We sell construction toys online and want a robot kit for children of four and up who are not to use a screen. It is a building brick robot kit: a tracked figure with body, arms and head, a set of coding chips, and a pen that reads the chips and instructs the figure.

1. The built figure is at most 470 mm high and 290 mm wide. The whole kit weighs at most 1.2 kg.
2. It drives at 0.15 m/s or more on a level hard floor and turns on the spot.
3. It stays upright when tilted 10 degrees any way.
4. It drives for two hours on a charge, with lights and sound off, and charges from a USB supply.
5. No cord joins pen and figure. Seven chips have a tray with one spare place, and small fingers can lift them out.
6. It senses things ahead, lights up and plays sounds. One connection stays free for a later touch block. A wrong connection harms nothing.
7. Its bricks fit the large bricks that families own: stud pitch 16.0 mm, studs 9.4 mm across and 4.5 mm high, layers 19.2 mm. They must also build outwards, for arms and a head.
8. A child builds it and takes it apart by hand.
9. It survives a child forcing the tracks, and a 30 N press down anywhere over its footprint.
10. It meets EN 71 and ASTM F963. Cells are out of a child's reach.
11. Packed in pieces, it survives a 0.8 m parcel drop. A lost or broken piece can be replaced by post, without the kit coming back.
12. We expect 20,000 kits a year, at a middle price.

# The design

**What the figure has to carry and push**

I take the figure as 10 N. If a fifth of that resists rolling, each track pulls 1 N. Turning on the spot adds scrub. With 80 mm of track on the floor and friction of 0.4, the moment is 0.4 x 10 x 80 / 4 = 80 N mm, or 0.65 N a side at 124 mm between tracks. The hardest press is 30 N right over one wheel, about 33 N with the figure's own weight.

**A trunk on edge, standing between the axles**

The base is built studs up. Trunk and head could be too, but their 224 mm would take twelve courses, and arms would hang on overlapping studs. I turn the bricks on edge, studs forward, so seven rows of 32 mm do it. Arms then join at the sides.

Each side of a square has a splined rib, 8.6 mm across, or a slot for one. Rib and slot share a half-degree taper and wedge as they come flush. The ribs' outer teeth resist a straight pull. Two slots face to face take a loose splined rod.

Two acetal cross connectors join trunk to base. Each has a rib for the trunk and a leg that latches through a 19.2 mm deep hole between base bricks.

The centre of mass should lie about 37 mm behind the drive axle and 138 mm up, an estimate to be checked on a built figure. It then tips at 15 degrees forward and 17 back. Ten degrees needs 24 mm behind the axle, so the trunk can't move far forward. Its back stands 35 mm behind that axle.

**Few brick shapes, many colours**

The figure uses 76 bricks, plates, triangles and rods from eight shapes. That keeps moulds few and makes any piece easy to post. They are moulded in ABS with 1.5 mm walls, except the rods, which are acetal. Tubes and short wall ribs press 0.04 mm into each stud, so the moulds must be tuned to a hundredth where they grip. On the squares, the gate's stub lies in a flat sunk behind one top corner, clear of the next brick.

**Tracks that fit the stud grid**

The axles stand five studs apart, 80 mm. With 18 teeth on each wheel and 31 links, the straight runs hold 13 links, so the pitch is 160 / 13 = 12.3 mm. Play at the link pins gives about 4.6 mm of slack, and no tensioner is needed. Links are acetal and snap together over ramps. The wheels are ABS, cored out from behind.

**One motor for each track**

Two motors steer by their difference in speed, with no steering linkage. Each is a 130-size brushed motor on 5 V. At 7,800 rpm it gives 3.5 x (1 - 7,800 / 9,600) = 0.66 mN m.

A 3:1 crown gear and three 3.5:1 spur stages make 128.6:1. That gives 0.084 N m before losses, and I count on 0.05. The track needs 1 N x 35.4 mm = 0.035 N m to roll. A turn adds 0.023, making 0.058, which is above the running figure but below the 0.11 N m expected at the driver's current limit. With one spur stage fewer the running torque falls to 0.014 N m, less than half of what rolling takes.

At 61 rpm the track runs 18 x 12.3 x 61 / 60 = 225 mm/s. The motor driver takes some voltage, and I expect about 53 rpm under load, or 0.20 m/s.

**Drives that a hand may force**

A child will turn the tracks by hand, so six sprung fingers join the last gear to its shaft. They should slip at about 0.14 N m, to be tested. That puts 0.14 / 0.0105 = 13 N on the last gear's teeth, and limits the track's pull to about 4 N.

The output shaft is acetal, moulded over a hardened 3 mm pin. A 33 N load acts 28.7 mm beyond the bearing collar. If the steel took it alone, its stress would be 33 x 28.7 / 2.65 = 357 MPa, which hardened steel, good for over 1,000 MPa, bears. The motor block's wall backs the collar.

Gears are acetal and nylon, greased, in a nylon case. There is no encoder or brake. Moves are timed, and ramped over 0.3 s, about 0.7 m/s2, where tipping forward takes 9.81 x 37 / 138 = 2.6 m/s2.

**Idlers behind the motors**

One ABS carrier hangs under the rear bricks and holds both idler axles, with a low bridge under the motors' leads. The acetal axles snap in, and the wheels snap on. Barbs with sloping backs should let go at about 20 N: firm for play, yet possible by hand.

**Leads that can go anywhere**

Differently keyed plugs would prevent mistakes, but would need several lead types and tie each socket to one block. I use one USB-A plug on all five leads and six equal sockets, so one stays free. Each port has surge protection, signal pins have series resistors, and each end's 5 V has a resettable fuse. The leads hang outside in loops, which may catch in the tracks. That hazard stays open: clips to hold them to the bricks must be added, and aren't in the model yet.

The controller is a 96 x 64 x 38.4 mm block with an 1,800 mAh lithium polymer cell. The infrared block parts emitter and receiver by baffles. The light block has a milky polycarbonate body, and the sound block a 20 mm speaker. The blocks' shells are moulded, on brick undersides, and closed by screws driven from below.

**Chips, tray and pen**

Each chip holds a bought 13.56 MHz tag, welded shut in an ABS disc. At 40 mm across it won't fit inside the 31.7 mm small-parts cylinder. The polystyrene tray has eight recesses with raised middles, so a finger on a chip's edge tips the far edge up. The pen has its own cell and coil, and sends the program by radio.

**Putting it together, and mending it**

The factory closes the motor blocks, controller, small blocks, chips and pen. The child bridges the motor blocks with bricks, builds up the base's layers, hangs the carrier, snaps on axles and wheels, and closes the tracks. Then come infrared block and controller, the trunk, and last the plugs. A faulty block is replaced whole; with a screwdriver it opens for repair.

**Check against the brief**

1. Size: met, 425 mm high and 256 mm wide. Mass: met on an estimate of 1.06 kg.
2. Speed: met by calculation, about 0.20 m/s under load. Turning: to be tested, since hard acetal treads may slip on polished floors.
3. Tilt: met on the estimated centre of mass, 15 degrees at the worst.
4. Two hours: not shown yet. The cell holds 3.7 x 1.8 = 6.7 Wh, or 3.3 W for two hours. Rolling asks 0.66 x 0.035 / 0.05 = 0.46 mN m of each motor. With about 0.1 A running free and 0.9 A at stall, that draws 0.1 + 0.8 x 0.46 / 3.5 = 0.2 A. Two motors take about 2.4 W through a converter at 85%. I allow 0.1 A at 5 V for the radio and the waiting blocks, 0.6 W more, which makes 3.0 W. That leaves only a tenth, on a guessed drag, and by the same sum turning takes 3.8 W. A 1,200 mAh cell would give only 2.2 W. The current is still to be measured, and the two hours tested with turns; if they fall short, a larger cell must go in. USB charging: met, but at 0.25 A a charge takes over seven hours.
5. Cordless pen, seven chips and a spare place: met. Lifting chips: to be tested with children.
6. Sensing, light, sound and a free socket: met. Wrong plugging: protected, to be tested on every pairing and in household USB sockets, which the plugs also fit.
7. Brick fit: met in the sizes for stacking; beside a family brick only slotted sides fit, as ribs stand 4.3 mm into the next cell. Grip to be tested on moulded bricks. Sideways building: met.
8. Building by hand: to be tested, above all the barbs' release.
9. Forced tracks: to be tested with the clutch. The 30 N press: the output pin holds by calculation; the rest of the load path, with the idler axles' slit ends and the brick joints, is to be tested.
10. Standards: to be tested. Rods and pegs are small parts, so the kit isn't for under-threes. Cells lie behind screws.
11. Parcel drop: to be tested. Replacement by post: met, as the figure comes apart into single pieces and closed blocks.
12. Volume: moulding suits 20,000 a year. Price: not costed; moulds, parts and assembly must be priced before release, and the buyer asked what a middle price is.

A weak spot still open is timed moves, which drift as floors change. The buyer must say how much drift is allowed; less would need encoders, which the model lacks.

The friction joints in the trunk may part if the figure is lifted by its head, and its base could then fall on a child's feet. Before release the grip of these joints, and of the base's studs below them, must be tuned until the whole figure holds when tested hanging by its head, yet still comes apart by hand. The model doesn't yet have this tuned grip, so a safe lift by the head is missed for now.

design.py (build123d, millimetres) builds the pieces and their assembly, and ends with product, the parts list, where each made piece names the folder of its shop programs. Its other words: bodies: what moves as one, the first standing still; joins: how the copies of a body hold; joints: a tree, each at 0 in the pose drawn; stops: copies that meet at the end of a range; loops: pins that close a linkage; couples: gears, screws, belts and cables; rolls: how it runs on the floor; cables: drawn only; order: each copy with the way it comes from, and how far; show: about six seconds of the product at work; along: threaded on before the wire is fixed; beside: lies by the product; yearly: how many are made in a year; spec: the ratings, loads, sizes and flows of such a product; drives: what moves each axis. Part 1 of 3:

FILE: design.py
"""Tracked figure of a screen-free brick robot kit: side-joining bricks round two motor blocks, a controller and three cabled blocks.
Beside it lie the tray of coding chips and the pen that reads them and sends the program by radio."""

from collections import Counter
from math import acos, atan2, cos, degrees, pi, radians, sin, sqrt, tan

from build123d import *


# ---------------------------------------------------------------- the brick system
PITCH = 16.0  # large-format brick standard: stud pitch
CELL = 2 * PITCH
COURSE = 19.2  # large-format brick standard: stacking height
PLATE = COURSE / 2
STUD_D, STUD_H, STUD_BORE = 9.4, 4.5, 7.0  # large-format brick standard: hollow stud
GAP = 0.1  # each side of a brick stands this far inside its cell
WALL = 1.5
DRAFT = 0.5  # degrees
EDGE = 0.3
CORNER = 0.6
ROOT, RIB_ROOT, POCKET_CORNER = WALL / 2, 0.5, 1.0  # radii inside: between wall and floor, at the foot of tubes and posts, and between two walls
SHUT_OFF = 4  # degrees by which a notch's sides lean, where the mould's halves shut on each other
GRIP = 0.04  # tube and wall ribs press this far into a stud; brick moulds are tuned until each size that grips holds +-0.01 across
TUBE_D = 2 * (PITCH / sqrt(2) - STUD_D / 2 + GRIP)
TUBE_BORE, TUBE_DRAFT = 11.0, 0.6
RIB_T = 1.2
SPLINE_ROOT, SPLINE_TIP, SPLINE_W = 3.2, 4.3, 1.15  # radii and tooth width of side ribs and rods, at their thick end
SPLINE_TEETH = (-66, -33, 0, 33, 66)
SPLINE_GRIP, FLANK_PLAY, SPLINE_PLAY = 0.02, 0.05, 0.1  # where a slot grips; on its other flanks; over tips and roots
SPLINE_BORE = 3.4
BARB_H, BARB_BACK, BARB_LEAD = 2.2, 55, 25  # length; degrees to the axis of the back, which lets go to a firm pull, and of the lead-in
PRONG_L, PRONG_W, PRONG_R, PRONG_CREST, PRONG_SLIT, PRONG_PLAY, STUB_BORE = 9.0, 2.4, 3.05, 3.45, 2.5, 0.1, 2.2
KEEL_T, KEEL_W, KEEL_OVER, LEG_AT, RIB_BORE, RIB_BORE_AT = 1.5, 8.8, 1.6, 3.2, 2.0, 1.0  # the cross connector
LEAD_IN = 0.5
BACKING_D, BACKING_IN = 10.6, 0.7  # the wall behind a slot
SIDE = CELL - 2 * GAP
GATE_CORNER, GATE_FLAT, GATE_FLAT_H = 225, (SIDE / 2 - CORNER) * sqrt(2), 1.3  # a square's gate stub lies sunk behind one top corner, clear of the next bricks
TRIANGLE_APOTHEM = CELL / 2 / sqrt(3)
PEG_D = 7.0
SQUARE_SIDES, TRIANGLE_SIDES = (0, 90, 180, 270), (0, 120, 240)

# ---------------------------------------------------------------- tracks, wheels and axles
WHEELBASE, SPROCKET_TEETH, LINKS = 5 * PITCH, 18, 31
LINK_PITCH, LINK_SWING = 2 * WHEELBASE / (LINKS - SPROCKET_TEETH), 360 / SPROCKET_TEETH
PITCH_R = LINK_PITCH / 2 / sin(pi / SPROCKET_TEETH)
TRACK_X = 62.0
ROLLER_R, TREAD_R, CHEEK_R = 2.5, 4.4, 4.0
CHEEK_IN, CHEEK_T, CHEEK_PLAY = 6.0, 1.5, 0.2
LINK_PIN_D, LINK_PIN_CATCH, LINK_NIB, LINK_RAMP, LINK_PLAY = 3.6, 0.7, 0.25, 0.95, 0.3  # the pins' play gives each track 4.6 of slack
TREAD_FINS, TREAD_FIN, TREAD_FIN_PITCH, TREAD_SPINE = 5, 1.0, 2.2, 1.4
AXLE_Z = PITCH_R + TREAD_R
WHEEL_W, WHEEL_TIP_R, SEAT_R = 11.0, 38.6, 2.75
WHEEL_WEB = WHEEL_W - WALL  # the back of a wheel's outer face
WHEEL_HOLES, WHEEL_HOLE_D, WHEEL_HOLE_R = 6, 9.0, 17.0
HUB_D, HUB_OUT = 11.5, 6.0
HUB_L, WHEEL_IN = WHEEL_W + HUB_OUT, TRACK_X - WHEEL_W / 2
AXLE_D, AXLE_START = 10.5, 33.6
AXLE_BODY = WHEEL_IN - HUB_OUT - AXLE_START
AXLE_SOCKET, SOCKET_PLAY, LATCH_ROOT, LATCH_TIP, LATCH_W, LATCH_SLIT, LATCH_BACK = 14.0, 0.06, 3.5, 10.5, 2.4, 0.6, 4.3
SPACER_D, JOURNAL_D, JOURNAL_BORE, HEAD_BARB, END_PLAY = 9.0, 6.75, 2.8, 0.45, 0.4
PEG_BORE, SHANK_BARB, SHANK_SLIT, HEAD_SLIT, SLIT_L = 4.4, 0.35, 2.1, 3.4, 10.0
IDLER_SHANK, IDLER_FLANGE_D, IDLER_FLANGE_AT = 25.0, 13.0, 11.0
IDLER_SPACER = WHEEL_IN - HUB_OUT - END_PLAY / 2 - CELL + GAP
CARRIER_H, CARRIER_BRIDGE, CARRIER_WALL = 3 * PLATE, 17.0, 2.4
EYE_TEETH, EYE_TIP_R, EYE_ROOT_R, EYE_TOOTH_W, EYE_NOSE_R = 10, 25.5, 17.0, 7.0, 2.2
EYE_SPACER, EYE_TURNS = 6.0, (84, 102)

# ---------------------------------------------------------------- shells of the electronic blocks
SKIRT = 6.2  # height of a block's stud-taking underside, floor included
LIP_H, LIP_T, LIP_PLAY = 2.0, 1.0, 0.2
SCREW_D, SCREW_L, SCREW_HEAD_D, SCREW_HEAD_H = 2.2, 9.5, 4.2, 1.8  # pan-head tapping screw 2.2
PILOT_D, PILOT_DEPTH, CLEAR_D, BOSS_D = 1.8, 10.0, 2.5, 4.4
POST_D, POST_BORE, POST_FLOOR = 7.6, 5.2, 1.5
BOARD_T = 1.6
NOTCH, GROMMET_WING, CABLE_D = 4.5, 7.5, 2.5
SMALL_POST, SMALL_BOARD = 28.0, 27.6
SENSOR_H, LIGHT_H = 48.0, 2 * COURSE
BROW_Z, BROW_OUT, BROW_R = 28.0, 8.0, 3.0
OPTIC_PITCH, OPTIC_Z, OPTIC_HOLE_D, LAMP_DROP = 10.5, 37.5, 6.0, 1.5
OPTIC_Y, OPTIC_D, OPTIC_L, OPTIC_ENTRY, BAFFLE_T, BAFFLE_END = -13.3, 5.8, 8.6, 1.3, 1.4, -10.5
LIGHT_SEAM = 32.0
GRILLE_HOLE_D, GRILLE_STEP = 1.2, 3.0
GRILLES = ((19.0, 3), (38.5, 2))  # height of the centre, rings
SPEAKER_D, SPEAKER_T = 20.0, 4.0
SOUND_BOARD_FRONT, LEAD_X, SPEAKER_PLUG_AT = -9.0, -10.5, (10.5, -3.0)
POLE_PITCH, HEADER_W, HEADER_H, HEADER_FLOOR, HEADER_OFFSET, MATED_H = 1.25, 3.2, 4.2, 1.2, 0.45, 5.4  # Molex PicoBlade
CORE_D, WIRE_D, BLADE_D, CONTACT_Z = 0.8, 0.6, 0.3, 3.0  # wires, the headers' pins, and the height at which they meet

MOTOR_BLOCK_L, MOTOR_BLOCK_H, OUTPUT_Z = 5 * PITCH, 2 * COURSE, COURSE
OUTPUT_Y = PITCH - MOTOR_BLOCK_L / 2
BLOCK_CORNER, BLOCK_EDGE, BLOCK_HOLE_D = 3.0, 1.2, 11.3
GROOVE_W, GROOVE_DEPTH, GROOVE_PITCH, GROOVES = 1.6, 0.4, 4.6, 6
BLOCK_SCREW_X, BLOCK_SCREW_YS = 11.4, (-8.0, 24.0)
BLOCK_CABLE_X = -8.0
GEARBOX_X = -5.0  # the gearbox's parting, from the block's middle

CONTROLLER_L, CONTROLLER_W, CONTROLLER_H, CONTROLLER_CORNER = 6 * PITCH - 2 * GAP, 4 * PITCH - 2 * GAP, 2 * COURSE, 3.0
CONTROLLER_SCREWS = [(x, y) for x in (-CELL, CELL) for y in (-PITCH, PITCH)]
MAIN_BOARD_L, MAIN_BOARD_W, MAIN_BOARD_Z, BOARD_NOTCH = CONTROLLER_L - 5, 58.0, 19.1, (10.0, 4.0)
MAIN_BOARD_TOP = MAIN_BOARD_Z + BOARD_T
CELL_PLUG_Y, CELL_PLUG_H, CELL_PLUG_PITCH = 18.5, 8.0, 2.0  # JST PH
USB_W, USB_H, USB_L, USB_IN = 4.5, 12.0, 12.0, 9.0  # USB-A plug shell, standing upright
SOCKET_W, SOCKET_H, SOCKET_L, SOCKET_PIN, SOCKET_X = 5.7, 13.2, 19.3, 12.33, CONTROLLER_L / 2 - 2  # Wuerth 614004134726, from its mouth to pin 1
SOCKET_LEG_D, SOCKET_LEG_Y, SOCKET_LEG_XS = 1.5, 2.72, [SOCKET_X - SOCKET_PIN + x for x in (-6.27, 0.73)]  # holes for its shell's four legs
PORT_YS, PORT_Z = (-9.0, 0.0, 9.0), MAIN_BOARD_TOP + SOCKET_H / 2
PLUG_W, PLUG_H, PLUG_L, PLUG_NECK, PLUG_TAIL = 8.0, 16.0, 18.0, 7.0, 8.0
PLUG_REACH = USB_L - USB_IN + PLUG_L + PLUG_NECK + PLUG_TAIL
CHARGE_Y, CHARGE_W, CHARGE_H = -22.0, 11.5, 9.0  # room for the largest micro-USB B grip, 10.6 x 8.5
PIPE_Y, PIPE_Z, PIPE_D, PIPE_SEAT = 22.0, MAIN_BOARD_TOP + 2.0, 3.0, WALL + 0.18
SWITCH_IN, SWITCH_Y, SWITCH_Z, SWITCH_TRAVEL = 4.4, -22.0, MAIN_BOARD_TOP + 2.5, 2.0
LEVER, KNOB_H, KNOB_W, CAP_FLANGE = 2.0, 4.0, 4.4, WALL + 0.3
BATTERY_L, BATTERY_W, BATTERY_T = 52.0, 34.5, 10.0  # lithium polymer cell 103450 with its protection board
FOAM_L, FOAM_W, FOAM_T, FOAM_CORNER, FOAM_WINDOW, FOAM_SQUEEZE = 30.0, 20.0, 4.0, 2.0, 10.0, 0.3

# ---------------------------------------------------------------- gearbox: z along the output, x toward the motor
MODULE, MOTOR_TEETH, CROWN, PINION, WHEEL, SHIFT, BACKLASH = 0.5, 10, 30, 12, 42, 0.15, 0.08
STAGE = WHEEL / PINION
RATIO = CROWN / MOTOR_TEETH * STAGE**3
CENTRES = MODULE * (PINION + WHEEL) / 2
PIN_D, PIN_L, OUTPUT_PIN_L, GEAR_BORE, PIN_BEARING, PIN_BOSS_D = 3.0, 20.0, 40.0, 3.2, 3.15, 5.6
PIN_GRIP = 0.04  # keeps the gear pin from turning; it is borne at both ends, and captive between two blind bores
PIN_ROOM = 0.6  # under the gear pin, which is pressed home in the lid: ISO 2338 lets it be 0.5 longer
GATE_WELL_D, GATE_WELL_DEPTH, GATE_RINGS = 2.0, 0.3, {"crown": 5.0, "compound": 6.0, "output": 8.1}  # the stubs of the pin gates lie sunk in the webs
PINION_GRIP = 0.05
WHEEL_FACE, PINION_FACE = 2.4, 4.2
CROWN_Z, CROWN_ROOT, CROWN_TIP, CROWN_RADII, CROWN_TOP = -4.7, -3.3, -2.25, (7.2, 8.4), 2.4
SECOND_Z, THIRD_Z, OUTPUT_GEAR_Z, OUTPUT_GEAR_TOP = -0.3, 3.6, 6.5, 10.2
DRUM_FLOOR, DRUM_R, CLUTCH_NOTCHES, NOSE_R, NOSE_APEX, NOSE_L = 7.5, 6.0, 12, 6.4, 6.55, 2.0
FINGERS, FINGER_IN, FINGER_OUT, FINGER_SLOT, CLUTCH_HUB_R = 6, 4.5, 5.5, 1.5, 2.8
FINGER_TIP, FINGER_ROOT, CLUTCH_TOP = DRUM_FLOOR + 0.1, 16.2, 17.6
OUTPUT_D, OUTPUT_FLATS, OUTPUT_BARB, BEARING_D, BEARING_PLAY, COLLAR_D = 7.0, 5.4, 0.45, 8.0, 0.2, BLOCK_HOLE_D - 0.3
OUTPUT_SHOULDER = AXLE_START - PITCH - GEARBOX_X
OUTPUT_END = OUTPUT_SHOULDER + AXLE_SOCKET - 0.5
CASE_FRONT, CASE_BACK, CASE_H, CASE_WALL, CASE_CORNER = -12.8, 54.5, 2 * (OUTPUT_Z - SKIRT), 1.3, 2.3
TRAY_DEPTH, LID_DEPTH, LID_COLLAR = 8.9, 11.7, 13.8
PIN_FOOT, DOME_R, DOME_TOP = CASE_WALL - TRAY_DEPTH, 6.3, CLUTCH_TOP + 0.2 + CASE_WALL
OUTPUT_PIN_FOOT, COLLAR_TOP = PIN_FOOT + 0.2, OUTPUT_SHOULDER - 0.3
CASE_SCREWS, CASE_SCREW_SEAT, CASE_WELL_D = [(24.4, -9.0), (24.4, 9.0)], -2.0, 4.8
MOTOR_X, MOTOR_D, MOTOR_FLATS, MOTOR_L, MOTOR_NOSE_D, MOTOR_CAP_D = 28.0, 20.0, 15.0, 25.0, 6.0, 10.0  # 130-size motor
MOTOR_SHAFT_D, MOTOR_PINION_AT, MOTOR_PINION_L, MOTOR_TAB_Y = 2.0, 3.5, 5.0, 3.5
MOTOR_RPM, LOADED_RPM = 9600, 7800  # on 5 V: running free, and at the rated torque

# ---------------------------------------------------------------- reader pen, chips and their tray
CHIP_D, CHIP_H = 40.0, 4.5
CHIP_WALL, WELD_RIDGE, TAG_D, TAG_T = 1.2, 0.3, 25.0, 0.6
RECESS_FLOOR, ROCKER_D, ROCKER_TOP = 1.2, 24.0, 2.1
RECESS_PITCH, RECESS_PLAY, FINGER_W, FINGER_DEPTH = 46.0, 0.4, 10.0, 3.0
CHIP_TRAY_L, CHIP_TRAY_W, CHIP_TRAY_H, CHIP_TRAY_CORNER = 192.0, 100.0, 7.0, 16.0
RECESSES = [((column - 1.5) * RECESS_PITCH, (row - 0.5) * RECESS_PITCH) for row in range(2) for column in range(4)]
PEN_HEAD_D, PEN_UNDER, PEN_OVER, PEN_EDGE, PEN_DRAFT = 56.0, 10.0, 11.0, 4.0, 3
PEN_NECK_Y, PEN_NECK_R, PEN_BELLY_Y, PEN_TAIL = -16.0, 7.0, -100.0, 30.0
PEN_BELLY_R = PEN_UNDER + CHIP_TRAY_H
TONGUE_W, TONGUE_Y, BUTTON_Y, BUTTON_D = 21.0, -12.5, -19.0, 8.0
BUTTON_TRAVEL, BUTTON_SLEEVE, TACT_D, TACT_H = 0.25, 0.7, 3.5, 5.0  # 6 x 6 tactile switch
PEN_BOARD_Z, PEN_BOARD_R, PEN_BOARD_FRONT, PEN_BOARD_END = -1.0, 24.5, 23.5, -113.0
PEN_BOARD_TOP = PEN_BOARD_Z + BOARD_T
PEN_CHARGE_W = 12.0  # at the parting; 11.1 at its narrowest, for a micro-USB B grip of 10.6
PEN_SCREWS = [(0, 0), (0, -48.0), (0, -119.0)]
PEN_CELL_L, PEN_CELL_W, PEN_CELL_T, PEN_CELL_Y = 32.0, 20.5, 5.0, -96.0  # lithium polymer cell 502030 with its protection board
PEN_CELL_Z = PEN_BOARD_Z - FOAM_T * (1 - FOAM_SQUEEZE) - PEN_CELL_T
PEN_RIB_X, PEN_RIB_Y, PEN_RIB_T = 10.2, -104.0, 1.0  # the ribs that hold the board down, beside the radio module and clear of the tracks
PEN_SPEAKER_Y, PEN_SPEAKER_Z, COIL_D, COIL_T = -65.0, -8.0, 42.0, 1.5
COIL_PLUG_R, COIL_PLUG_ANGLE, PEN_PLUG_X, PEN_PLUG_Y, PEN_BOARD_SIDE = 19.0, 225, 7.5, -75.0, 12.0

# ---------------------------------------------------------------- where things stand
MOTOR_Z = AXLE_Z - OUTPUT_Z
DECK = MOTOR_Z + MOTOR_BLOCK_H
TOP_COURSE, STACK_TOP = DECK + 3 * COURSE, DECK + 4 * COURSE
TRUNK_Z, TRUNK_BACK = STACK_TOP + KEEL_T, CELL + LEG_AT  # the trunk stands between the axles, so that the figure tips only a little sooner forward than back
CONTROLLER_Y, CONTROLLER_Z = 5 * PITCH, STACK_TOP


# ================================================================ features that many pieces share
def polar(r, angle):
    return r * cos(radians(angle)), r * sin(radians(angle))


def turned(points, angle):
    c, s = polar(1, angle)
    return [(x * c - y * s, x * s + y * c) for x, y in points]


def lean(height, draft=DRAFT):
    return abs(height) * tan(radians(draft))


def grid(nx, ny):
    return [((i - (nx - 1) / 2) * PITCH, (j - (ny - 1) / 2) * PITCH) for i in range(nx) for j in range(ny)]


def place(shape, at, mode=Mode.ADD):
    with Locations(*at):
        add(shape, mode=mode)


def rectangle(length, width, z, radius=0):
    with BuildSketch(Plane.XY.offset(z)) as sketch:
        RectangleRounded(length, width, radius) if radius else Rectangle(length, width)
    return sketch.sketch


def polygon(points, plane=Plane.XY):
    """A point's third number rounds that corner."""
    with BuildSketch(plane) as sketch:
        with BuildLine():
            Polyline(*(point[:2] for point in points), close=True)
        make_face()
        for x, y, radius in (point for point in points if len(point) == 3):
            fillet(sketch.vertices().sort_by_distance((x, y))[0], radius)
    return sketch.sketch


def arcs(points, z):
    """A closed outline of arcs; points run start, middle, start, middle, and a middle of None gives a line."""
    with BuildSketch(Plane.XY.offset(z)) as sketch:
        with BuildLine():
            for a, b, c in zip(points[::2], points[1::2], points[2::2] + points[:1]):
                ThreePointArc(a, b, c) if b else Line(a, c)
        make_face()
    return sketch.sketch


def drafted(sketch, height, angle=DRAFT):
    """A level sketch extruded up or down, its sides leaning in by the angle."""
    solid = extrude(sketch, abs(height), dir=(0, 0, height), mode=Mode.PRIVATE).solid()
    sides = [face for face in solid.faces() if abs(face.normal_at().Z) < 0.5]
    return solid.draft(sides, Plane((0, 0, sketch.face().center().Z), z_dir=(0, 0, height)), angle) if angle else solid


def rounded(sketch, height, angle=DRAFT, root=ROOT):
    """A drafted solid whose far edges are rounded: as a pocket, it leaves that radius round its floor."""
    solid = drafted(sketch, height, angle)
    return solid.fillet(root, solid.edges().group_by(Axis.Z)[-1 if height > 0 else 0]) if root else solid


def pad(length, width, z0, z1, at=((0, 0),), radius=0, draft=DRAFT, mode=Mode.ADD, root=0):
    """Rectangular bosses or pockets that narrow from z0 toward z1."""
    place(rounded(rectangle(length, width, z0, radius), z1 - z0, draft, root), at, mode)


def round_feet(z, radius=RIB_ROOT):
    """Rounds the circles in which the last feature stands on the level face at z."""
    fillet(edges(Select.LAST).filter_by(GeomType.CIRCLE).filter_by_position(Axis.Z, z - 0.01, z + 0.01), radius)


def turning(profile, at=((0, 0),), mode=Mode.ADD):
    """A profile of (radius, z), revolved about z."""
    place(revolve(polygon(profile, Plane.XZ), Axis.Z, mode=Mode.PRIVATE), at, mode)


def post(d, z0, z1, at=((0, 0),), draft=DRAFT, mode=Mode.ADD):
    """Round bosses or holes that narrow from z0 toward z1."""
    turning([(0, z0), (d / 2, z0), (d / 2 - lean(z1 - z0, draft), z1), (0, z1)], at, mode)


def bore(d, z0, z1, at=((0, 0),), mouth=EDGE, draft=0, mode=Mode.SUBTRACT):
    """A hole with a lead-in at z0."""
    turning([(0, z0), (d / 2 + mouth, z0), (d / 2, z0 + (mouth if z1 > z0 else -mouth)), (d / 2 - lean(z1 - z0, draft), z1), (0, z1)], at, mode)


def studs(at, z):
    """Their feet stay sharp: the next brick's tube and ribs grip down to the top face."""
    r, top, less = STUD_D / 2, z + STUD_H, lean(STUD_H)
    turning([(STUD_BORE / 2, z), (r, z), (r - less, top - EDGE), (r - less - EDGE, top), (STUD_BORE / 2 + less, top)], at)


def wall_ribs(nx, ny, length, width, top):
    """The short ribs inside the walls that grip the studs below."""
    for count, across, size, angle in ((nx, ny, length, 0), (ny, nx, width, 90)):
        near, far = (count - 1) / 2 * PITCH + STUD_D / 2 - GRIP, size / 2 - WALL / 2
        at = [Rot(0, 0, angle + half) * Pos((near + far) / 2, y) for half in (0, 180) for _, y in grid(1, across)]
        pad(far - near, RIB_T, 0, top, at, draft=-DRAFT)


def tubes(at, top):
    less = lean(top, TUBE_DRAFT)
    turning([(TUBE_BORE / 2, 0), (TUBE_D / 2 - EDGE, 0), (TUBE_D / 2, EDGE), (TUBE_D / 2 + less, top), (TUBE_BORE / 2 - less, top)], at)
    round_feet(top)


def spline(whole=True, slot=False, grip=SPLINE_GRIP):
    """The splined section of a rod, or of the half of it that is a side rib.
    A slot grips in three places, the middle tooth's tip and the outer teeth's backs, and clears the rest."""
    half = []
    for angle in SPLINE_TEETH:
        low, high = (SPLINE_W / 2 + slot * (-grip if angle == end else FLANK_PLAY) for end in (SPLINE_TEETH[0], SPLINE_TEETH[-1]))
        root, tip = (sqrt((r + slot * more) ** 2 - (SPLINE_W / 2) ** 2) for r, more in ((SPLINE_ROOT, SPLINE_PLAY), (SPLINE_TIP, SPLINE_PLAY if angle else -grip)))
        half += turned([(root, -low), (tip, -low), (tip, high), (root, high)], angle)
    return half + (turned(half, 180) if whole else [(-WALL / 2, half[-1][1]), (-WALL / 2, half[0][1])])


def splined(length, **section):
    """Splines that narrow along z. Rib and slot have the same taper, so they wedge tight just as they come flush."""
    return drafted(polygon(spline(**section)), length)


def splined_bar(length, whole=True):
    with BuildPart() as bar:
        add(splined(length, whole=whole))
        r, tip = SPLINE_TIP + LEAD_IN, SPLINE_TIP - lean(length) - LEAD_IN
        turning([(0, 0), (r, 0), (r, length - r + tip), (tip, length), (0, length)], mode=Mode.INTERSECT)
    return bar.part


def splined_holes(length, at=((0, 0),), grip=SPLINE_GRIP):
    place(splined(length, slot=True, grip=grip), at, Mode.SUBTRACT)


def barb(root, crest, z, way=1):
    """The profile (radius, z) of a barb that starts at z: up its back, along a land, and down its lead-in."""
    back = (crest - root) / tan(radians(BARB_BACK))
    tip = crest - (BARB_H - back - EDGE) * tan(radians(BARB_LEAD))
    return [(root, z), (crest, z + way * back), (crest, z + way * (back + EDGE)), (tip, z + way * BARB_H)]


def prong_slab(length, reach=SPLINE_TIP):
    """The slice of a splined bar that holds its two middle teeth."""
    return drafted(rectangle(2 * reach, PRONG_W, 0), length + PRONG_PLAY + BARB_H)


def latched_spline(length):
    """A splined stub, and two prongs beyond it whose barbs catch behind a splined hole of that length. They go in with 6 N and let go at about 20 N."""
    stub, catch = length - PRONG_L, length + PRONG_PLAY
    with BuildPart() as bar:
        turning([(0, stub), (PRONG_R, stub), *barb(PRONG_R, PRONG_CREST, catch), (0, catch + BARB_H)])
        add(prong_slab(length), mode=Mode.INTERSECT)
        pad(PRONG_SLIT, 2 * PRONG_W, catch + BARB_H, stub, mode=Mode.SUBTRACT)
        add(splined_bar(stub))
        post(STUB_BORE, stub, 0, mode=Mode.SUBTRACT)
    return bar.part


def on_sides(angles, apothem, height):
    """The middles of those sides on a brick's top face, looking down."""
    return [Rot(0, 0, angle) * Pos(apothem, 0, height) * Rot(180, 0, 0) for angle in angles]


def tile(sides, apothem, z):
    with BuildSketch(Plane.XY.offset(z)) as sketch:
        RegularPolygon(apothem, len(sides), major_radius=False, rotation=180 / len(sides))
        fillet(sketch.vertices(), CORNER)
    return sketch.sketch


def gate_flat(height, mode=Mode.SUBTRACT):
    pad(4, 4, height, height - GATE_FLAT_H, [Rot(0, 0, GATE_CORNER) * Pos(GATE_FLAT + 2, 0)], draft=SHUT_OFF, mode=mode)


def side_joining_shell(sides, ribs, apothem, height):
    """A hollow square or triangle with a splined rib or slot in the middle of each side."""
    out, top = apothem - GAP, height - WALL
    on = lambda angles, r: [Rot(0, 0, a) * Pos(r, 0) for a in angles]
    slots = [a for a in sides if a not in ribs]
    with BuildSketch() as hollow:
        RegularPolygon(out - WALL, len(sides), major_radius=False, rotation=180 / len(sides))
        with Locations(*on(slots, apothem - BACKING_IN)):
            Circle(BACKING_D / 2, mode=Mode.SUBTRACT)
        for where in on(ribs, apothem - 1.0):
            with Locations(where):
                Rectangle(5.0, SPLINE_BORE)
        fillet(hollow.vertices(), POCKET_CORNER)
    with BuildPart() as shell:
        add(drafted(tile(sides, out, height), -height))
        chamfer(shell.edges().group_by(Axis.Z)[-1], EDGE)
        if ribs:
            place(splined_bar(height, whole=False), on_sides(ribs, apothem, height))
        add(rounded(hollow.sketch, top), mode=Mode.SUBTRACT)
        splined_holes(height, on_sides(slots, apothem, height))
        if sides == SQUARE_SIDES:
            gate_flat(height)
    return shell.part


# ================================================================ bricks
def square_brick(ribs, studded):
    with BuildPart() as brick:
        add(side_joining_shell(SQUARE_SIDES, ribs, PITCH, COURSE))
        tubes([(0, 0)], COURSE - WALL)
        wall_ribs(2, 2, SIDE, SIDE, COURSE - WALL)
        if studded:
            studs(grid(2, 2), COURSE)
    return brick.part


def make_brick():
    return square_brick((0, 90), True)


def make_slot_brick():
    return square_brick((), True)


def make_square():
    return square_brick((0, 90), False)


def make_slot_square():
    return square_brick((), False)


def make_triangle():
    return side_joining_shell(TRIANGLE_SIDES, (0,), TRIANGLE_APOTHEM, COURSE)


def hole_plate(ribs):
    with BuildPart() as plate:
        add(side_joining_shell(SQUARE_SIDES, ribs, PITCH, PLATE))
        post(PEG_D + 2 * WALL, 0, PLATE - WALL, draft=-DRAFT)
        pad(TUBE_D, RIB_T, 0, PLATE - WALL, [Rot(0, 0, 45), Rot(0, 0, -45)], draft=-DRAFT)
        wall_ribs(2, 2, SIDE, SIDE, PLATE - WALL)
        studs(grid(2, 2), PLATE)
        post(STUD_BORE, PLATE - WALL, PLATE, grid(2, 2), draft=0, mode=Mode.SUBTRACT)
        bore(PEG_D, PLATE, 0, draft=DRAFT)
    return plate.part


def make_plate():
    return hole_plate((0, 90))


def make_slot_plate():
    return hole_plate(())


CARRIER_L, TOWER_W, TOWERS = 2 * CELL - 2 * GAP, PITCH - 2 * GAP, [(-1.5 * PITCH, 0), (1.5 * PITCH, 0)]
AXLE_HOLES = [Pos(side * CARRIER_L / 2, 0, CARRIER_H - MOTOR_BLOCK_H + OUTPUT_Z) * Rot(0, -90 * side, 0) for side in (-1, 1)]


def make_axle_carrier():
    """Two studded towers bear the idlers' axles; the motors' leads pass over the bridge between them, whose ribs take the axles' barbs."""
    inside, catch, end = SIDE - 2 * WALL, CARRIER_L / 2 - IDLER_SHANK, PITCH - 0.5
    with BuildPart() as carrier:
        pad(TOWER_W, SIDE, 0, CARRIER_H, TOWERS, radius=CORNER)
        chamfer(carrier.edges().group_by(Axis.Z)[-1], EDGE)
        pad(CELL + 2 * CARRIER_WALL, SIDE, 0, CARRIER_BRIDGE)
        pad(TOWER_W - 2 * CARRIER_WALL, inside, 0, CARRIER_H - WALL, TOWERS, radius=POCKET_CORNER, mode=Mode.SUBTRACT, root=ROOT)
        for x0, x1 in ((-end, -catch - RIB_T), (-catch, catch), (catch + RIB_T, end)):
            pad(x1 - x0, inside, 0, CARRIER_BRIDGE - WALL, [((x0 + x1) / 2, 0)], radius=POCKET_CORNER, mode=Mode.SUBTRACT, root=ROOT)
        studs([(x, y) for x, _ in TOWERS for _, y in grid(1, 2)], CARRIER_H)
        bore(PEG_D, 0, IDLER_SHANK + LEAD_IN, AXLE_HOLES, draft=DRAFT)
    return carrier.part


def make_rod():
    with BuildPart() as rod:
        place(splined_bar(COURSE), on_sides([0], 0, COURSE))
        post(SPLINE_BORE, 0, COURSE / 2, mode=Mode.SUBTRACT)
        post(SPLINE_BORE, COURSE, COURSE / 2, mode=Mode.SUBTRACT)
    return rod.part


CROSS_LEG = Pos(-KEEL_T, 0, LEG_AT) * Rot(0, -90, 0)


def make_cross_connector():
    """A side rib on a keel, with a latching leg at right angles below it. The keel lies flat on the bricks that the leg goes into."""
    channel = polygon([(-KEEL_T, LEG_AT + SPLINE_TIP + EDGE), (0.15 - KEEL_T, COURSE), (-KEEL_T, COURSE)], Plane.XZ)
    with BuildPart() as connector:
        pad(2 * KEEL_T, KEEL_W, COURSE, -KEEL_OVER, [(-KEEL_T, 0)])
        split(bisect_by=Plane.YZ.offset(-KEEL_T))
        extrude(channel, PRONG_W / 2, both=True, mode=Mode.SUBTRACT)
        place(splined_bar(COURSE, whole=False), on_sides([0], 0, COURSE))
        place(latched_spline(COURSE), [CROSS_LEG])
        for end in (0, COURSE):
            post(RIB_BORE, end, COURSE / 2, [(RIB_BORE_AT, 0)], mode=Mode.SUBTRACT)
    return connector.part


# ================================================================ wheels, axles and track
def sprocket_outline(inset):
    """Round seats for the links' rollers, flanks struck from the next seat, and a flat tip."""
    half, seat, tip = 180 / SPROCKET_TEETH, SEAT_R + inset, WHEEL_TIP_R - inset
    flank, here, after = LINK_PITCH - seat, Vector(PITCH_R, 0), Vector(polar(PITCH_R, 2 * half))
    foot = here + (after - here).normalized() * seat
    corner = Vector(polar(tip, 2 * half - degrees(acos((PITCH_R**2 + tip**2 - flank**2) / (2 * PITCH_R * tip)))))
    middle = after + (foot + corner - 2 * after).normalized() * flank
    rising = [(p.X, p.Y) for p in (foot, middle, corner)]
    falling = [(x, -y) for x, y in reversed(rising)]
    tooth = [*falling, (PITCH_R - seat, 0), *rising, polar(tip, half)]
    return arcs([p for k in range(SPROCKET_TEETH) for p in turned(tooth, 2 * half * k)], 0)


def eye_outline(inset, z):
    """Ten long teeth with bowed flanks and round noses."""
    root, w, nose = EYE_ROOT_R - inset, EYE_TOOTH_W / 2 - inset, EYE_NOSE_R - inset
    foot, neck = (sqrt(root**2 - w**2), w), (EYE_TIP_R - EYE_NOSE_R + nose * cos(radians(70)), nose * sin(radians(70)))
    side = [foot, ((foot[0] + neck[0]) / 2, (foot[1] + neck[1]) / 2 + 0.3), neck]
    tooth = [*((x, -y) for x, y in side), (EYE_TIP_R - inset, 0), *reversed(side), polar(root, 180 / EYE_TEETH)]
    return arcs([p for k in range(EYE_TEETH) for p in turned(tooth, 360 / EYE_TEETH * k)], z)


def toothed_cup(body, hollow):
    """A wheel that is closed on its outer face and cored out from behind, with a hub."""
    with BuildPart() as wheel:
        add(body)
        add(hollow, mode=Mode.SUBTRACT)
        post(HUB_D, 0, WHEEL_WEB, draft=-DRAFT)
        round_feet(WHEEL_WEB)
    return wheel.part


def bearing_bore(length):
    """Narrowest at the wheel's outer face, where the peg's barb holds it."""
    bore(PEG_D + 2 * lean(length), WHEEL_W - length, WHEEL_W, mouth=LEAD_IN, draft=DRAFT)


def chain_wheel():
    holes = [polar(WHEEL_HOLE_R, 360 / WHEEL_HOLES * k) for k in range(WHEEL_HOLES)]
    with BuildSketch() as hollow:
        add(sprocket_outline(WALL))
        fillet(hollow.vertices().group_by(SortBy.DISTANCE)[-1], POCKET_CORNER)
    with BuildPart() as wheel:
        add(toothed_cup(drafted(sprocket_outline(0), WHEEL_W), rounded(hollow.sketch, WHEEL_WEB)))
        post(HUB_D, 0, -HUB_OUT)
        post(WHEEL_HOLE_D + 2 * 1.2, 0, WHEEL_WEB, holes, draft=-DRAFT)
        round_feet(WHEEL_WEB)
        post(WHEEL_HOLE_D, 0, WHEEL_W, holes, mode=Mode.SUBTRACT)
    return wheel.part


def make_sprocket():
    """Its splines slide on without grip: the axle's barbs keep it there."""
    with BuildPart() as sprocket:
        add(chain_wheel())
        splined_holes(HUB_L, [Pos(0, 0, -HUB_OUT)], grip=-FLANK_PLAY)
    return sprocket.part


def make_idler():
    with BuildPart() as idler:
        add(chain_wheel())
        bearing_bore(HUB_L)
    return idler.part


def make_eye_gear():
    with BuildPart() as gear:
        body, hollow = [loft([eye_outline(inset, 0), eye_outline(inset + lean(height, 2 * DRAFT), height)], ruled=True, mode=Mode.PRIVATE)
                        for inset, height in ((0, WHEEL_W), (WALL, WHEEL_WEB))]
        add(toothed_cup(body, hollow))
        bearing_bore(WHEEL_W)
    return gear.part


def snap_peg(shank, spacer, hub, flange=0):
    """A shank that snaps into a brick, a spacer, and a journal that keeps a wheel's hub on. Both ends are slit and barbed, and let go to a pull of about 20 N."""
    r, j, s, seat, catch = PEG_D / 2 + 0.03, JOURNAL_D / 2, SPACER_D / 2, spacer + hub + END_PLAY, -shank - END_PLAY / 2
    neck = r - lean(catch)
    ring = [(s, flange), (IDLER_FLANGE_D / 2, flange), (IDLER_FLANGE_D / 2, flange + WALL), (s, flange + WALL)] if flange else []
    ends = [(catch, -1, neck, neck + SHANK_BARB, SHANK_SLIT), (seat, 1, j, j + HEAD_BARB, HEAD_SLIT)]  # place, way, radius, barb's radius, slit
    foot, head = ([*barb(root, crest, z, way), (0, z + way * BARB_H)] for z, way, root, crest, _ in ends)
    with BuildPart() as peg:
        turning([*reversed(foot), (r, 0), (s, 0), *ring, (s, spacer), (j + lean(hub), spacer), *head])
        post(PEG_BORE, catch - BARB_H, spacer - WALL, mode=Mode.SUBTRACT)
        if hub > WHEEL_W:
            post(JOURNAL_BORE, seat + BARB_H, spacer, mode=Mode.SUBTRACT)
        for z, way, root, crest, slit in ends:
            with BuildSketch(Plane.XY.offset(z)) as trim:
                Circle(SPACER_D)
                Ellipse(root - 0.1, crest + 0.1, mode=Mode.SUBTRACT)
            extrude(trim.sketch, way * BARB_H, mode=Mode.SUBTRACT)
            across = [Pos(0, 0, z + way * BARB_H) * Rot(0, turn, 0) for turn in (-90, 90)]
            pad(2 * (SLIT_L + BARB_H), slit, s, 0, across, radius=0.9, mode=Mode.SUBTRACT)
    return peg.part


def make_idler_axle():
    return snap_peg(IDLER_SHANK, IDLER_SPACER, HUB_L, IDLER_FLANGE_AT)


def make_eye_peg():
    return snap_peg(PLATE, EYE_SPACER, WHEEL_W)


def double_d(less, z):
    with BuildSketch(Plane.XY.offset(z)) as sketch:
        Circle((OUTPUT_D - less) / 2)
        Rectangle(OUTPUT_D, OUTPUT_FLATS - less, mode=Mode.INTERSECT)
    return sketch.sketch


def axle_socket(mode=Mode.SUBTRACT):
    """It takes the output shaft either way round, and has a ramp in each flat for the shaft's barbs."""
    flat_y = OUTPUT_FLATS / 2
    ramp = [(flat_y + OUTPUT_BARB + 0.15, 0), (flat_y + OUTPUT_BARB, LATCH_ROOT), (flat_y - 0.2, LATCH_TIP)]
    add(drafted(double_d(-SOCKET_PLAY, 0), AXLE_SOCKET), mode=mode)
    extrude(polygon([*ramp, *((-y, z) for y, z in reversed(ramp))], Plane.YZ), LATCH_W / 2 + LATCH_SLIT / 2, both=True, mode=mode)


def make_drive_axle():
    """A tongue in each of the socket's flats drops behind a barb of the output shaft. They hold about 25 N, so the sprocket comes off first."""
    slit_end = AXLE_SOCKET - 0.4
    side_on = lambda z0, z1: [Pos(0, 0, (z0 + z1) / 2) * Rot(turn, 0, 0) for turn in (-90, 90)]
    with BuildPart() as axle:
        post(AXLE_D, AXLE_BODY, 0)
        place(latched_spline(HUB_L), [Pos(0, 0, AXLE_BODY) * Rot(0, 0, 90)])
        axle_socket()
        with BuildPart(mode=Mode.SUBTRACT):
            pad(LATCH_W + 2 * LATCH_SLIT + 0.1, slit_end - LATCH_ROOT, AXLE_D / 2, 1.0, side_on(LATCH_ROOT, slit_end))
            pad(LATCH_W, LATCH_TIP, 0, LATCH_BACK, side_on(0, LATCH_TIP), mode=Mode.SUBTRACT)
    return axle.part


def make_track_link():
    """x across the track, y along it, z outward. The wide end snaps over the pins of the next link."""
    a, b, c, d = CHEEK_IN, CHEEK_IN + CHEEK_T, CHEEK_IN + CHEEK_T + CHEEK_PLAY, CHEEK_IN + 2 * CHEEK_T + CHEEK_PLAY
    y0, y1, end = CHEEK_R + 0.4, LINK_PITCH - CHEEK_R - 0.4, LINK_PITCH + CHEEK_R + 1
    across = Rot(0, 90, 0)
    with BuildPart() as link:
        cheek = polygon([(a, -CHEEK_R - 1), (b, -CHEEK_R - 1), (b, y0), (d, y0 + 1.0), (d, end), (c, end), (c, y1), (a, y1 - 1.0)])
        add([drafted(cheek, way * (CHEEK_R + 1)) for way in (-1, 1)])
        with BuildSketch(Plane.YZ) as side:
            with Locations((LINK_PITCH / 2, 0)):
                SlotCenterToCenter(LINK_PITCH, 2 * CHEEK_R)
        extrude(side.sketch, d + 1, mode=Mode.INTERSECT)
        r, tip = LINK_PIN_D / 2, c + LINK_PIN_CATCH
        turning([(0, a + 0.5), (r, a + 0.5), (r, tip - LINK_NIB), (r - LINK_NIB, tip), (0, tip)], [across])
        for way in (-1, 1):  # ramps inside the cheek lead the pin in, even with all its play to one side, and stop short of the hole, whose edge stays square
            ramp = polygon([(c, way * (r + 0.4)), (c + LINK_RAMP, way * CHEEK_R), (c, way * CHEEK_R)], Plane.XZ.offset(-LINK_PITCH))
            extrude(ramp, r + 0.1, both=True, mode=Mode.SUBTRACT)
        post(LINK_PIN_D + LINK_PLAY, b, d + 1, [Pos(0, LINK_PITCH) * across], draft=0, mode=Mode.SUBTRACT)
        mirror(about=Plane.YZ)
        with BuildPart() as bar:
            pad(2 * a + 1, TREAD_SPINE, 0, TREAD_R + 1)
            pad(TREAD_FIN, 2 * ROLLER_R, 0, TREAD_R + 1, [((k - (TREAD_FINS - 1) / 2) * TREAD_FIN_PITCH, 0) for k in range(TREAD_FINS)])
            Cylinder(TREAD_R, 2 * a + 2, rotation=(0, 90, 0), mode=Mode.INTERSECT)
            belly = polygon([(-a - 0.5, 0), (a + 0.5, 0), (a + 0.5, -ROLLER_R), (-a - 0.5, -ROLLER_R)])
            revolve(belly, Axis.X, 180)
    return link.part


# ================================================================ gearbox
def gear_outline(teeth, z):
    """Involute teeth at 20 degrees, one of them on +x; pinions are shifted out and wheels in."""
    shift, pitch = SHIFT if teeth < WHEEL else -SHIFT, MODULE * teeth / 2
    base, root, tip = pitch * cos(radians(20)), pitch - 1.25 * MODULE + shift, pitch + MODULE + shift - 0.05 * (teeth < WHEEL)
    involute = lambda r: tan(a := acos(min(base / r, 1))) - a
    half = lambda r: degrees((pi * MODULE / 2 + 2 * shift * tan(radians(20)) - BACKLASH) / (2 * pitch) + involute(pitch) - involute(r))
    low = max(root, base)
    flank = [(r, half(r)) for r in (low, 0.6 * low + 0.4 * tip, tip)]
    tooth = [*(polar(r, -a) for r, a in flank), polar(tip, 0), *(polar(r, a) for r, a in reversed(flank))]
    foot = [polar(root, half(low)), polar(root, 180 / teeth), polar(root, 360 / teeth - half(low))]
    tooth += [None, *foot, None] if teeth < WHEEL else [foot[1]]
    return arcs([p and turned([p], 360 / teeth * k)[0] for k in range(teeth) for p in tooth], z)


def crown_tooth(r):
    """The section of a face-gear tooth at radius r: a rack tooth for the pinion's circle that rolls there."""
    rolling, pitch = r * MOTOR_TEETH / CROWN, MODULE * MOTOR_TEETH / 2
    angle = acos(pitch * cos(radians(20)) / rolling)
    taken = 2 * rolling * ((pi * MODULE / 2 + 2 * SHIFT * tan(radians(20))) / (2 * pitch) + tan(radians(20)) - radians(20) - tan(angle) + angle)
    half = lambda z: (2 * pi * r / CROWN - taken - BACKLASH) / 2 - (z + rolling) * tan(angle)
    return polygon([(-half(CROWN_ROOT), CROWN_ROOT), (half(CROWN_ROOT), CROWN_ROOT), (half(CROWN_TIP), CROWN_TIP), (-half(CROWN_TIP), CROWN_TIP)], Plane.YZ.offset(r))


def gates(gear):
    """Three in a ring, so that the wheel fills evenly and stays round."""
    return [polar(GATE_RINGS[gear], angle) for angle in TRIANGLE_SIDES]


def gate_wells(gear, z):
    post(GATE_WELL_D, z, z + GATE_WELL_DEPTH, gates(gear), draft=30, mode=Mode.SUBTRACT)


def make_motor_pinion():
    with BuildPart() as pinion:
        extrude(gear_outline(MOTOR_TEETH, 0), MOTOR_PINION_L, dir=(0, 0, 1))
        bore(MOTOR_SHAFT_D - PINION_GRIP, 0, MOTOR_PINION_L)
    return pinion.part


def make_crown_gear():
    with BuildPart() as gear:
        post(2 * CROWN_RADII[1] + 0.2, CROWN_ROOT, CROWN_Z)
        place(loft([crown_tooth(r) for r in CROWN_RADII], ruled=True, mode=Mode.PRIVATE), [Rot(0, 0, 360 / CROWN * k) for k in range(CROWN)])
        extrude(gear_outline(PINION, CROWN_ROOT), CROWN_TOP - CROWN_ROOT, dir=(0, 0, 1))
        post(GEAR_BORE + 1.7, CROWN_TOP, THIRD_Z - 0.2)
        bore(GEAR_BORE, CROWN_Z, THIRD_Z)
        gate_wells("crown", CROWN_Z)
    return gear.part


def make_compound_gear():
    with BuildPart() as gear:
        extrude(gear_outline(WHEEL, 0), WHEEL_FACE, dir=(0, 0, 1))
        extrude(gear_outline(PINION, WHEEL_FACE), PINION_FACE, dir=(0, 0, 1))
        bore(GEAR_BORE, 0, WHEEL_FACE + PINION_FACE)
        gate_wells("compound", 0)
    return gear.part


def nose(apex, tip):
    """A right-angled vee on +x, cut off at tip."""
    root = FINGER_OUT - 0.1
    return [(root, root - apex), (tip, tip - apex), (tip, apex - tip), (root, apex - root)]


def make_output_gear():
    """The last wheel is also the drum of the slip clutch."""
    with BuildPart() as gear:
        extrude(gear_outline(WHEEL, OUTPUT_GEAR_Z), OUTPUT_GEAR_TOP - OUTPUT_GEAR_Z, dir=(0, 0, 1))
        with BuildSketch(Plane.XY.offset(DRUM_FLOOR)) as drum:
            Circle(DRUM_R)
            with PolarLocations(0, CLUTCH_NOTCHES):
                add(polygon(nose(NOSE_APEX - 0.02, NOSE_R + 0.08)))
        extrude(drum.sketch, OUTPUT_GEAR_TOP - DRUM_FLOOR, dir=(0, 0, 1), mode=Mode.SUBTRACT)
        bore(GEAR_BORE, OUTPUT_GEAR_Z, DRUM_FLOOR)
        gate_wells("output", OUTPUT_GEAR_Z)
    return gear.part


def clutch_outline(apothem, z):
    with BuildSketch(Plane.XY.offset(z)) as sketch:
        RegularPolygon(apothem, FINGERS, major_radius=False, rotation=180 / FINGERS)
        Circle(DRUM_R - 0.15, mode=Mode.INTERSECT)
    return sketch.sketch


def make_output_shaft():
    """Moulded over the hardened output pin, which bears the wheel's weight and a lean on it.
    Six sprung fingers hold their noses in the drum's notches. They slip at about 0.14 N m either way, when a hand forces the track."""
    round_it, nose_top = [Rot(0, 0, 360 / FINGERS * k) for k in range(FINGERS)], FINGER_TIP + NOSE_L
    foot, crest, catch = OUTPUT_FLATS / 2 - lean(LATCH_TIP), OUTPUT_FLATS / 2 - lean(LATCH_TIP) + OUTPUT_BARB, OUTPUT_SHOULDER + LATCH_TIP + 0.15
    with BuildPart() as shaft:
        extrude(clutch_outline(FINGER_OUT, FINGER_TIP), NOSE_L, dir=(0, 0, 1))
        place(extrude(polygon(nose(NOSE_APEX, NOSE_R), Plane.XY.offset(FINGER_TIP)), NOSE_L, dir=(0, 0, 1), mode=Mode.PRIVATE), round_it)
        add(drafted(clutch_outline(FINGER_OUT, nose_top), CLUTCH_TOP - nose_top))
        add(drafted(clutch_outline(FINGER_IN, FINGER_TIP), FINGER_ROOT - FINGER_TIP), mode=Mode.SUBTRACT)
        pad(3.0, FINGER_SLOT, FINGER_TIP, FINGER_ROOT, [at * Rot(0, 0, 180 / FINGERS) * Pos(FINGER_OUT, 0) for at in round_it], mode=Mode.SUBTRACT)
        post(2 * CLUTCH_HUB_R, FINGER_ROOT, FINGER_TIP)
        post(BEARING_D, CLUTCH_TOP, OUTPUT_SHOULDER)
        add(drafted(double_d(0, OUTPUT_SHOULDER), OUTPUT_END - OUTPUT_SHOULDER))
        chamfer(shaft.edges().group_by(Axis.Z)[-1], EDGE)
        tooth = [(foot - 0.2, catch), (foot, catch), (crest, catch + OUTPUT_BARB * tan(radians(30))), (crest, catch + 0.7), (foot - 0.2, OUTPUT_END - LEAD_IN)]
        for way in (-1, 1):
            extrude(polygon([(way * y, z) for y, z in tooth], Plane.YZ), LATCH_W / 2 - 0.2, both=True)
        place(make_gear_pin(OUTPUT_PIN_L), [Pos(0, 0, OUTPUT_PIN_FOOT)], Mode.SUBTRACT)
    return shaft.part


def case_half(depth, boss, edge=0):
    """Half of the gearbox, from the parting to depth: walls, the motor's bulkhead and cradle, and screw bosses."""
    way = 1 if depth > 0 else -1
    length, middle, floor = CASE_BACK - CASE_FRONT, [((CASE_BACK + CASE_FRONT) / 2, 0)], depth - way * CASE_WALL
    inside, along = CASE_H - 2 * CASE_WALL, Rot(0, 90, 0)
    with BuildPart() as half:
        pad(length, CASE_H, 0, depth, middle, radius=CASE_CORNER, root=edge)
        pad(length - 2 * CASE_WALL, inside, 0, floor, middle, radius=CASE_CORNER - CASE_WALL, mode=Mode.SUBTRACT)
        pad(CASE_WALL, inside + 1, 0, floor, [(MOTOR_X - 0.15 - CASE_WALL / 2, 0)], draft=-DRAFT)
        post(boss, 0, floor, CASE_SCREWS, draft=-DRAFT)
        if way > 0:
            pad(RIB_T, inside + 0.5, MOTOR_FLATS / 2 + 0.05, floor, [(MOTOR_X + x, 0) for x in (5, 19)], draft=-DRAFT)
        post(MOTOR_NOSE_D + 0.1, MOTOR_X - 1.7, MOTOR_X, [along], draft=0, mode=Mode.SUBTRACT)
        post(MOTOR_CAP_D + 0.1, MOTOR_X + MOTOR_L, CASE_BACK, [along], draft=0, mode=Mode.SUBTRACT)
    return half.part


def make_gearbox_tray():
    """Its tall boss is the inner bearing, in which the output pin turns, greased. Its rounded edge lies in the corner of the motor block's tub."""
    with BuildPart() as tray:
        add(case_half(-TRAY_DEPTH, CASE_WELL_D + 1.8, edge=ROOT))
        pad(1.0, CASE_H - CASE_WALL, CROWN_Z + 2, PIN_FOOT, draft=-DRAFT)
        for top, at, d in ((SECOND_Z - 0.2, (0, 0), PIN_BEARING), (CROWN_Z - 0.15, (CENTRES, 0), PIN_D - PIN_GRIP)):
            post(PIN_BOSS_D, top, PIN_FOOT, [at], draft=-DRAFT)
            bore(d, top, PIN_FOOT, [at])
        post(CASE_WELL_D, -TRAY_DEPTH, CASE_SCREW_SEAT, CASE_SCREWS, mode=Mode.SUBTRACT)
        post(CLEAR_D, 0, CASE_SCREW_SEAT, CASE_SCREWS, mode=Mode.SUBTRACT)
    return tray.part


def make_gearbox_lid():
    """The dome covers the clutch. Its collar is the outer bearing, greased, for 75 rpm at most; it reaches through the block's wall, which backs it under a lean."""
    floor = LID_DEPTH - CASE_WALL
    with BuildPart() as lid:
        add(case_half(LID_DEPTH, BOSS_D + 1))
        post(2 * (DOME_R + CASE_WALL), LID_DEPTH, DOME_TOP)
        post(COLLAR_D, DOME_TOP, COLLAR_TOP)
        post(2 * DOME_R, floor, DOME_TOP - CASE_WALL, mode=Mode.SUBTRACT)
        post(PIN_BOSS_D, LID_DEPTH, LID_COLLAR, [(CENTRES, 0)])
        bore(BEARING_D + BEARING_PLAY, DOME_TOP - CASE_WALL, COLLAR_TOP, draft=DRAFT)
        bore(PIN_D - PIN_GRIP, floor, PIN_FOOT + PIN_ROOM + PIN_L, [(CENTRES, 0)])
        bore(PILOT_D, 0, PILOT_DEPTH, CASE_SCREWS, draft=DRAFT)
    return lid.part

# ================================================================ motor block
def block_floor(nx, ny, length, width, corner):
    """The underside of an electronic block, which takes studs as a brick does."""
    with BuildPart() as floor:
        pad(length, width, SKIRT, 0, radius=corner)
        pad(length - 2 * WALL, width - 2 * WALL, 0, SKIRT - WALL, radius=max(corner - WALL, POCKET_CORNER), mode=Mode.SUBTRACT, root=ROOT)
        tubes(grid(nx - 1, ny - 1), SKIRT - WALL)
        wall_ribs(nx, ny, length, width, SKIRT - WALL)
    return floor.part


BLOCK_LENGTH, BLOCK_RIM, BLOCK_SIDE, BLOCK_SEAM = MOTOR_BLOCK_L - 2 * GAP, MOTOR_BLOCK_H - WALL, SIDE / 2 - WALL, SIDE / 2 - BLOCK_CORNER
BLOCK_SCREWS = [(BLOCK_SCREW_X, y) for y in BLOCK_SCREW_YS]
OUTPUT_HOLE = Pos(0, OUTPUT_Y, OUTPUT_Z) * Rot(0, 90, 0)
CRADLE_YS = (OUTPUT_Y + 4, OUTPUT_Y + 42)


def make_right_motor_tub():
    """Floor, ends and inner side of the block whose output points to +x. The gearbox lies on the floor, between ribs."""
    with BuildPart() as tub:
        add(block_floor(2, 5, SIDE, BLOCK_LENGTH, BLOCK_CORNER))
        pad(SIDE, BLOCK_LENGTH, SKIRT, BLOCK_RIM, radius=BLOCK_CORNER)
        pad(SIDE + 4, BLOCK_LENGTH - 2 * WALL - 0.2, BLOCK_RIM, SKIRT, [(WALL + 2.1, 0)], radius=BLOCK_CORNER - WALL, mode=Mode.SUBTRACT, root=ROOT)
        pad(6, MOTOR_BLOCK_L + 2, BLOCK_RIM, SKIRT, [(BLOCK_SEAM - GAP - lean(BLOCK_RIM - SKIRT) + 3, 0)], mode=Mode.SUBTRACT)
        pad(WALL, BLOCK_HOLE_D + 2.6, SKIRT, OUTPUT_Z, [(SIDE / 2 - WALL / 2, OUTPUT_Y)])
        post(BLOCK_HOLE_D, BLOCK_SIDE - 1, PITCH, [OUTPUT_HOLE], draft=0, mode=Mode.SUBTRACT)
        pad(RIB_T, 8, SKIRT, SKIRT + 5, [(GEARBOX_X + LID_DEPTH + 0.7, OUTPUT_Y + y) for y in (10, 36)])
        pad(RIB_T, 2.4, SKIRT, SKIRT + 5, [(GEARBOX_X + x, OUTPUT_Y + y) for x in (-3, 6) for y in (CASE_FRONT - 1.3, CASE_BACK + 1.3)])
        pad(NOTCH + 0.1, 8, BLOCK_RIM, BLOCK_RIM - NOTCH, [(BLOCK_CABLE_X, BLOCK_LENGTH / 2)], mode=Mode.SUBTRACT)
        post(CLEAR_D, SKIRT, SKIRT - WALL, BLOCK_SCREWS, mode=Mode.SUBTRACT)
    return tub.part


def make_right_motor_cover():
    """The studded top and the grooved output side, which the screws hold down against a knock on the wheel."""
    length, middle = BLOCK_LENGTH - 2 * lean(BLOCK_RIM - SKIRT), (SKIRT + BLOCK_RIM) / 2
    with BuildPart() as cover:
        pad(SIDE, length, BLOCK_RIM, SKIRT + GAP, radius=BLOCK_CORNER, draft=0)
        pad(SIDE - 2 * WALL, length - 2 * WALL, SKIRT, BLOCK_RIM, radius=BLOCK_CORNER - WALL, mode=Mode.SUBTRACT, root=ROOT)
        pad(SIDE, length + 2, SKIRT, BLOCK_RIM, [(BLOCK_SEAM - SIDE / 2, 0)], mode=Mode.SUBTRACT)
        with Locations(*[(SIDE / 2, 0, middle + (k - (GROOVES - 1) / 2) * GROOVE_PITCH) for k in range(GROOVES)]):
            Box(2 * GROOVE_DEPTH, length - 2 * BLOCK_CORNER - 2, GROOVE_W, mode=Mode.SUBTRACT)
        pad(6, BLOCK_HOLE_D + 3.0, SKIRT, OUTPUT_Z, [(BLOCK_SIDE, OUTPUT_Y)], mode=Mode.SUBTRACT)
        post(BLOCK_HOLE_D, BLOCK_SIDE - 1, PITCH, [OUTPUT_HOLE], draft=0, mode=Mode.SUBTRACT)
        pad(SIDE, length, BLOCK_RIM, MOTOR_BLOCK_H, radius=BLOCK_CORNER)
        fillet(cover.edges().group_by(Axis.Z)[-1], BLOCK_EDGE)
        studs(grid(2, 5), MOTOR_BLOCK_H)
        pad(18, RIB_T, BLOCK_RIM, OUTPUT_Z + CASE_H / 2, [(GEARBOX_X + 1, y) for y in CRADLE_YS])
        inner = BLOCK_LENGTH / 2 - WALL - 0.1 - LIP_PLAY - LIP_T / 2
        pad(6, LIP_T, BLOCK_RIM, BLOCK_RIM - LIP_H, [(-9, -inner), (9, -inner), (9, inner)])
        pad(LIP_T, 7, BLOCK_RIM, BLOCK_RIM - LIP_H, [(0.1 + LIP_PLAY + LIP_T / 2 - BLOCK_SIDE, CELL)])
        post(BOSS_D, SKIRT, BLOCK_RIM, BLOCK_SCREWS, draft=-DRAFT)
        pad(2.0, 0.9, SKIRT + 2, BLOCK_RIM, [(BLOCK_SIDE - 0.5, y) for y in BLOCK_SCREW_YS], draft=-DRAFT)
        bore(PILOT_D, SKIRT, SKIRT + PILOT_DEPTH, BLOCK_SCREWS, draft=DRAFT)
    return cover.part


def make_left_motor_tub():
    with BuildPart() as tub:
        add(mirror(make_right_motor_tub(), Plane.YZ, mode=Mode.PRIVATE))
    return tub.part


def make_left_motor_cover():
    with BuildPart() as cover:
        add(mirror(make_right_motor_cover(), Plane.YZ, mode=Mode.PRIVATE))
    return cover.part


# ================================================================ infrared, light and sound blocks
def lip(length, width, z, corner):
    """An upstand that locates the next shell by the inside of its wall."""
    length, width = (size - 2 * (WALL + LIP_PLAY) for size in (length, width))
    with BuildPart() as ring:
        pad(length, width, z, z + LIP_H, radius=max(corner - WALL, CORNER) + 0.2, draft=2)
        pad(length - 2 * LIP_T, width - 2 * LIP_T, z + LIP_H, z, radius=CORNER, mode=Mode.SUBTRACT)
    return ring.part


def screw_posts(top, at):
    """Hollow posts up which a screw is driven, through a board, into the shell above."""
    post(POST_D, top, SKIRT, at, draft=-DRAFT)
    round_feet(SKIRT)
    post(POST_BORE, top - POST_FLOOR, SKIRT - WALL, at, draft=-DRAFT, mode=Mode.SUBTRACT)
    post(CLEAR_D, top - POST_FLOOR, top, at, mode=Mode.SUBTRACT)


def screw_bosses(ceiling, foot, at):
    post(BOSS_D, foot, ceiling, at, draft=-DRAFT)
    bore(PILOT_D, foot, min(foot + PILOT_DEPTH, ceiling + 0.3), at, draft=DRAFT)


def room(length, width, z0, z1, corner=CORNER, y=0, mode=Mode.SUBTRACT, root=ROOT):
    """The inside of a shell of those outer sizes; a sleeve has no ceiling, and so no root."""
    pad(length - 2 * WALL, width - 2 * WALL, z0, z1, [(0, y)], radius=max(corner - WALL, POCKET_CORNER), mode=mode, root=root)


def cable_notch(mode=Mode.SUBTRACT):
    """The strain relief's wings cover it on both faces."""
    pad(8, NOTCH + 2 * lean(NOTCH, SHUT_OFF), SKIRT, SKIRT + NOTCH, [(-SIDE / 2, 0)], draft=SHUT_OFF, mode=mode)


def make_block_base():
    with BuildPart() as base:
        add(lip(SIDE, SIDE, SKIRT, CORNER))
        pad(8, GROMMET_WING + 0.5, SKIRT + LIP_H, SKIRT, [(-SIDE / 2, 0)], mode=Mode.SUBTRACT)
        add(block_floor(2, 2, SIDE, SIDE, CORNER))
        screw_posts(SMALL_POST, [(0, 0)])
    return base.part


def sleeve(top):
    with BuildPart() as tube:
        pad(SIDE, SIDE, SKIRT, top, radius=CORNER)
        room(SIDE, SIDE, SKIRT, top, root=0)
        cable_notch()
    return tube.part


HEAD_W, HEAD_Y = SIDE + BROW_OUT, -BROW_OUT / 2
OPTICS = [(-OPTIC_PITCH, OPTIC_Z), (0, OPTIC_Z - LAMP_DROP), (OPTIC_PITCH, OPTIC_Z)]


def make_sensor_body():
    """A sleeve with a ledge that closes the underside of the brow."""
    z0 = BROW_Z - WALL
    with BuildPart() as body:
        pad(SIDE, SIDE, z0, SKIRT, radius=CORNER)
        pad(SIDE, HEAD_W, z0, BROW_Z, [(0, HEAD_Y)], radius=CORNER)
        room(SIDE, SIDE, BROW_Z, SKIRT, root=0)
        cable_notch()
        pad(OPTIC_PITCH - 2 * BAFFLE_T, LIP_T, BROW_Z, BROW_Z + LIP_H, [(0, HEAD_Y - HEAD_W / 2 + WALL + LIP_PLAY + LIP_T / 2)])
        pad(LIP_T, 4, BROW_Z, BROW_Z + LIP_H, [(x * (SIDE / 2 - WALL - LIP_PLAY - LIP_T / 2), -SIDE / 2 - 2.5) for x in (-1, 1)])
    return body.part
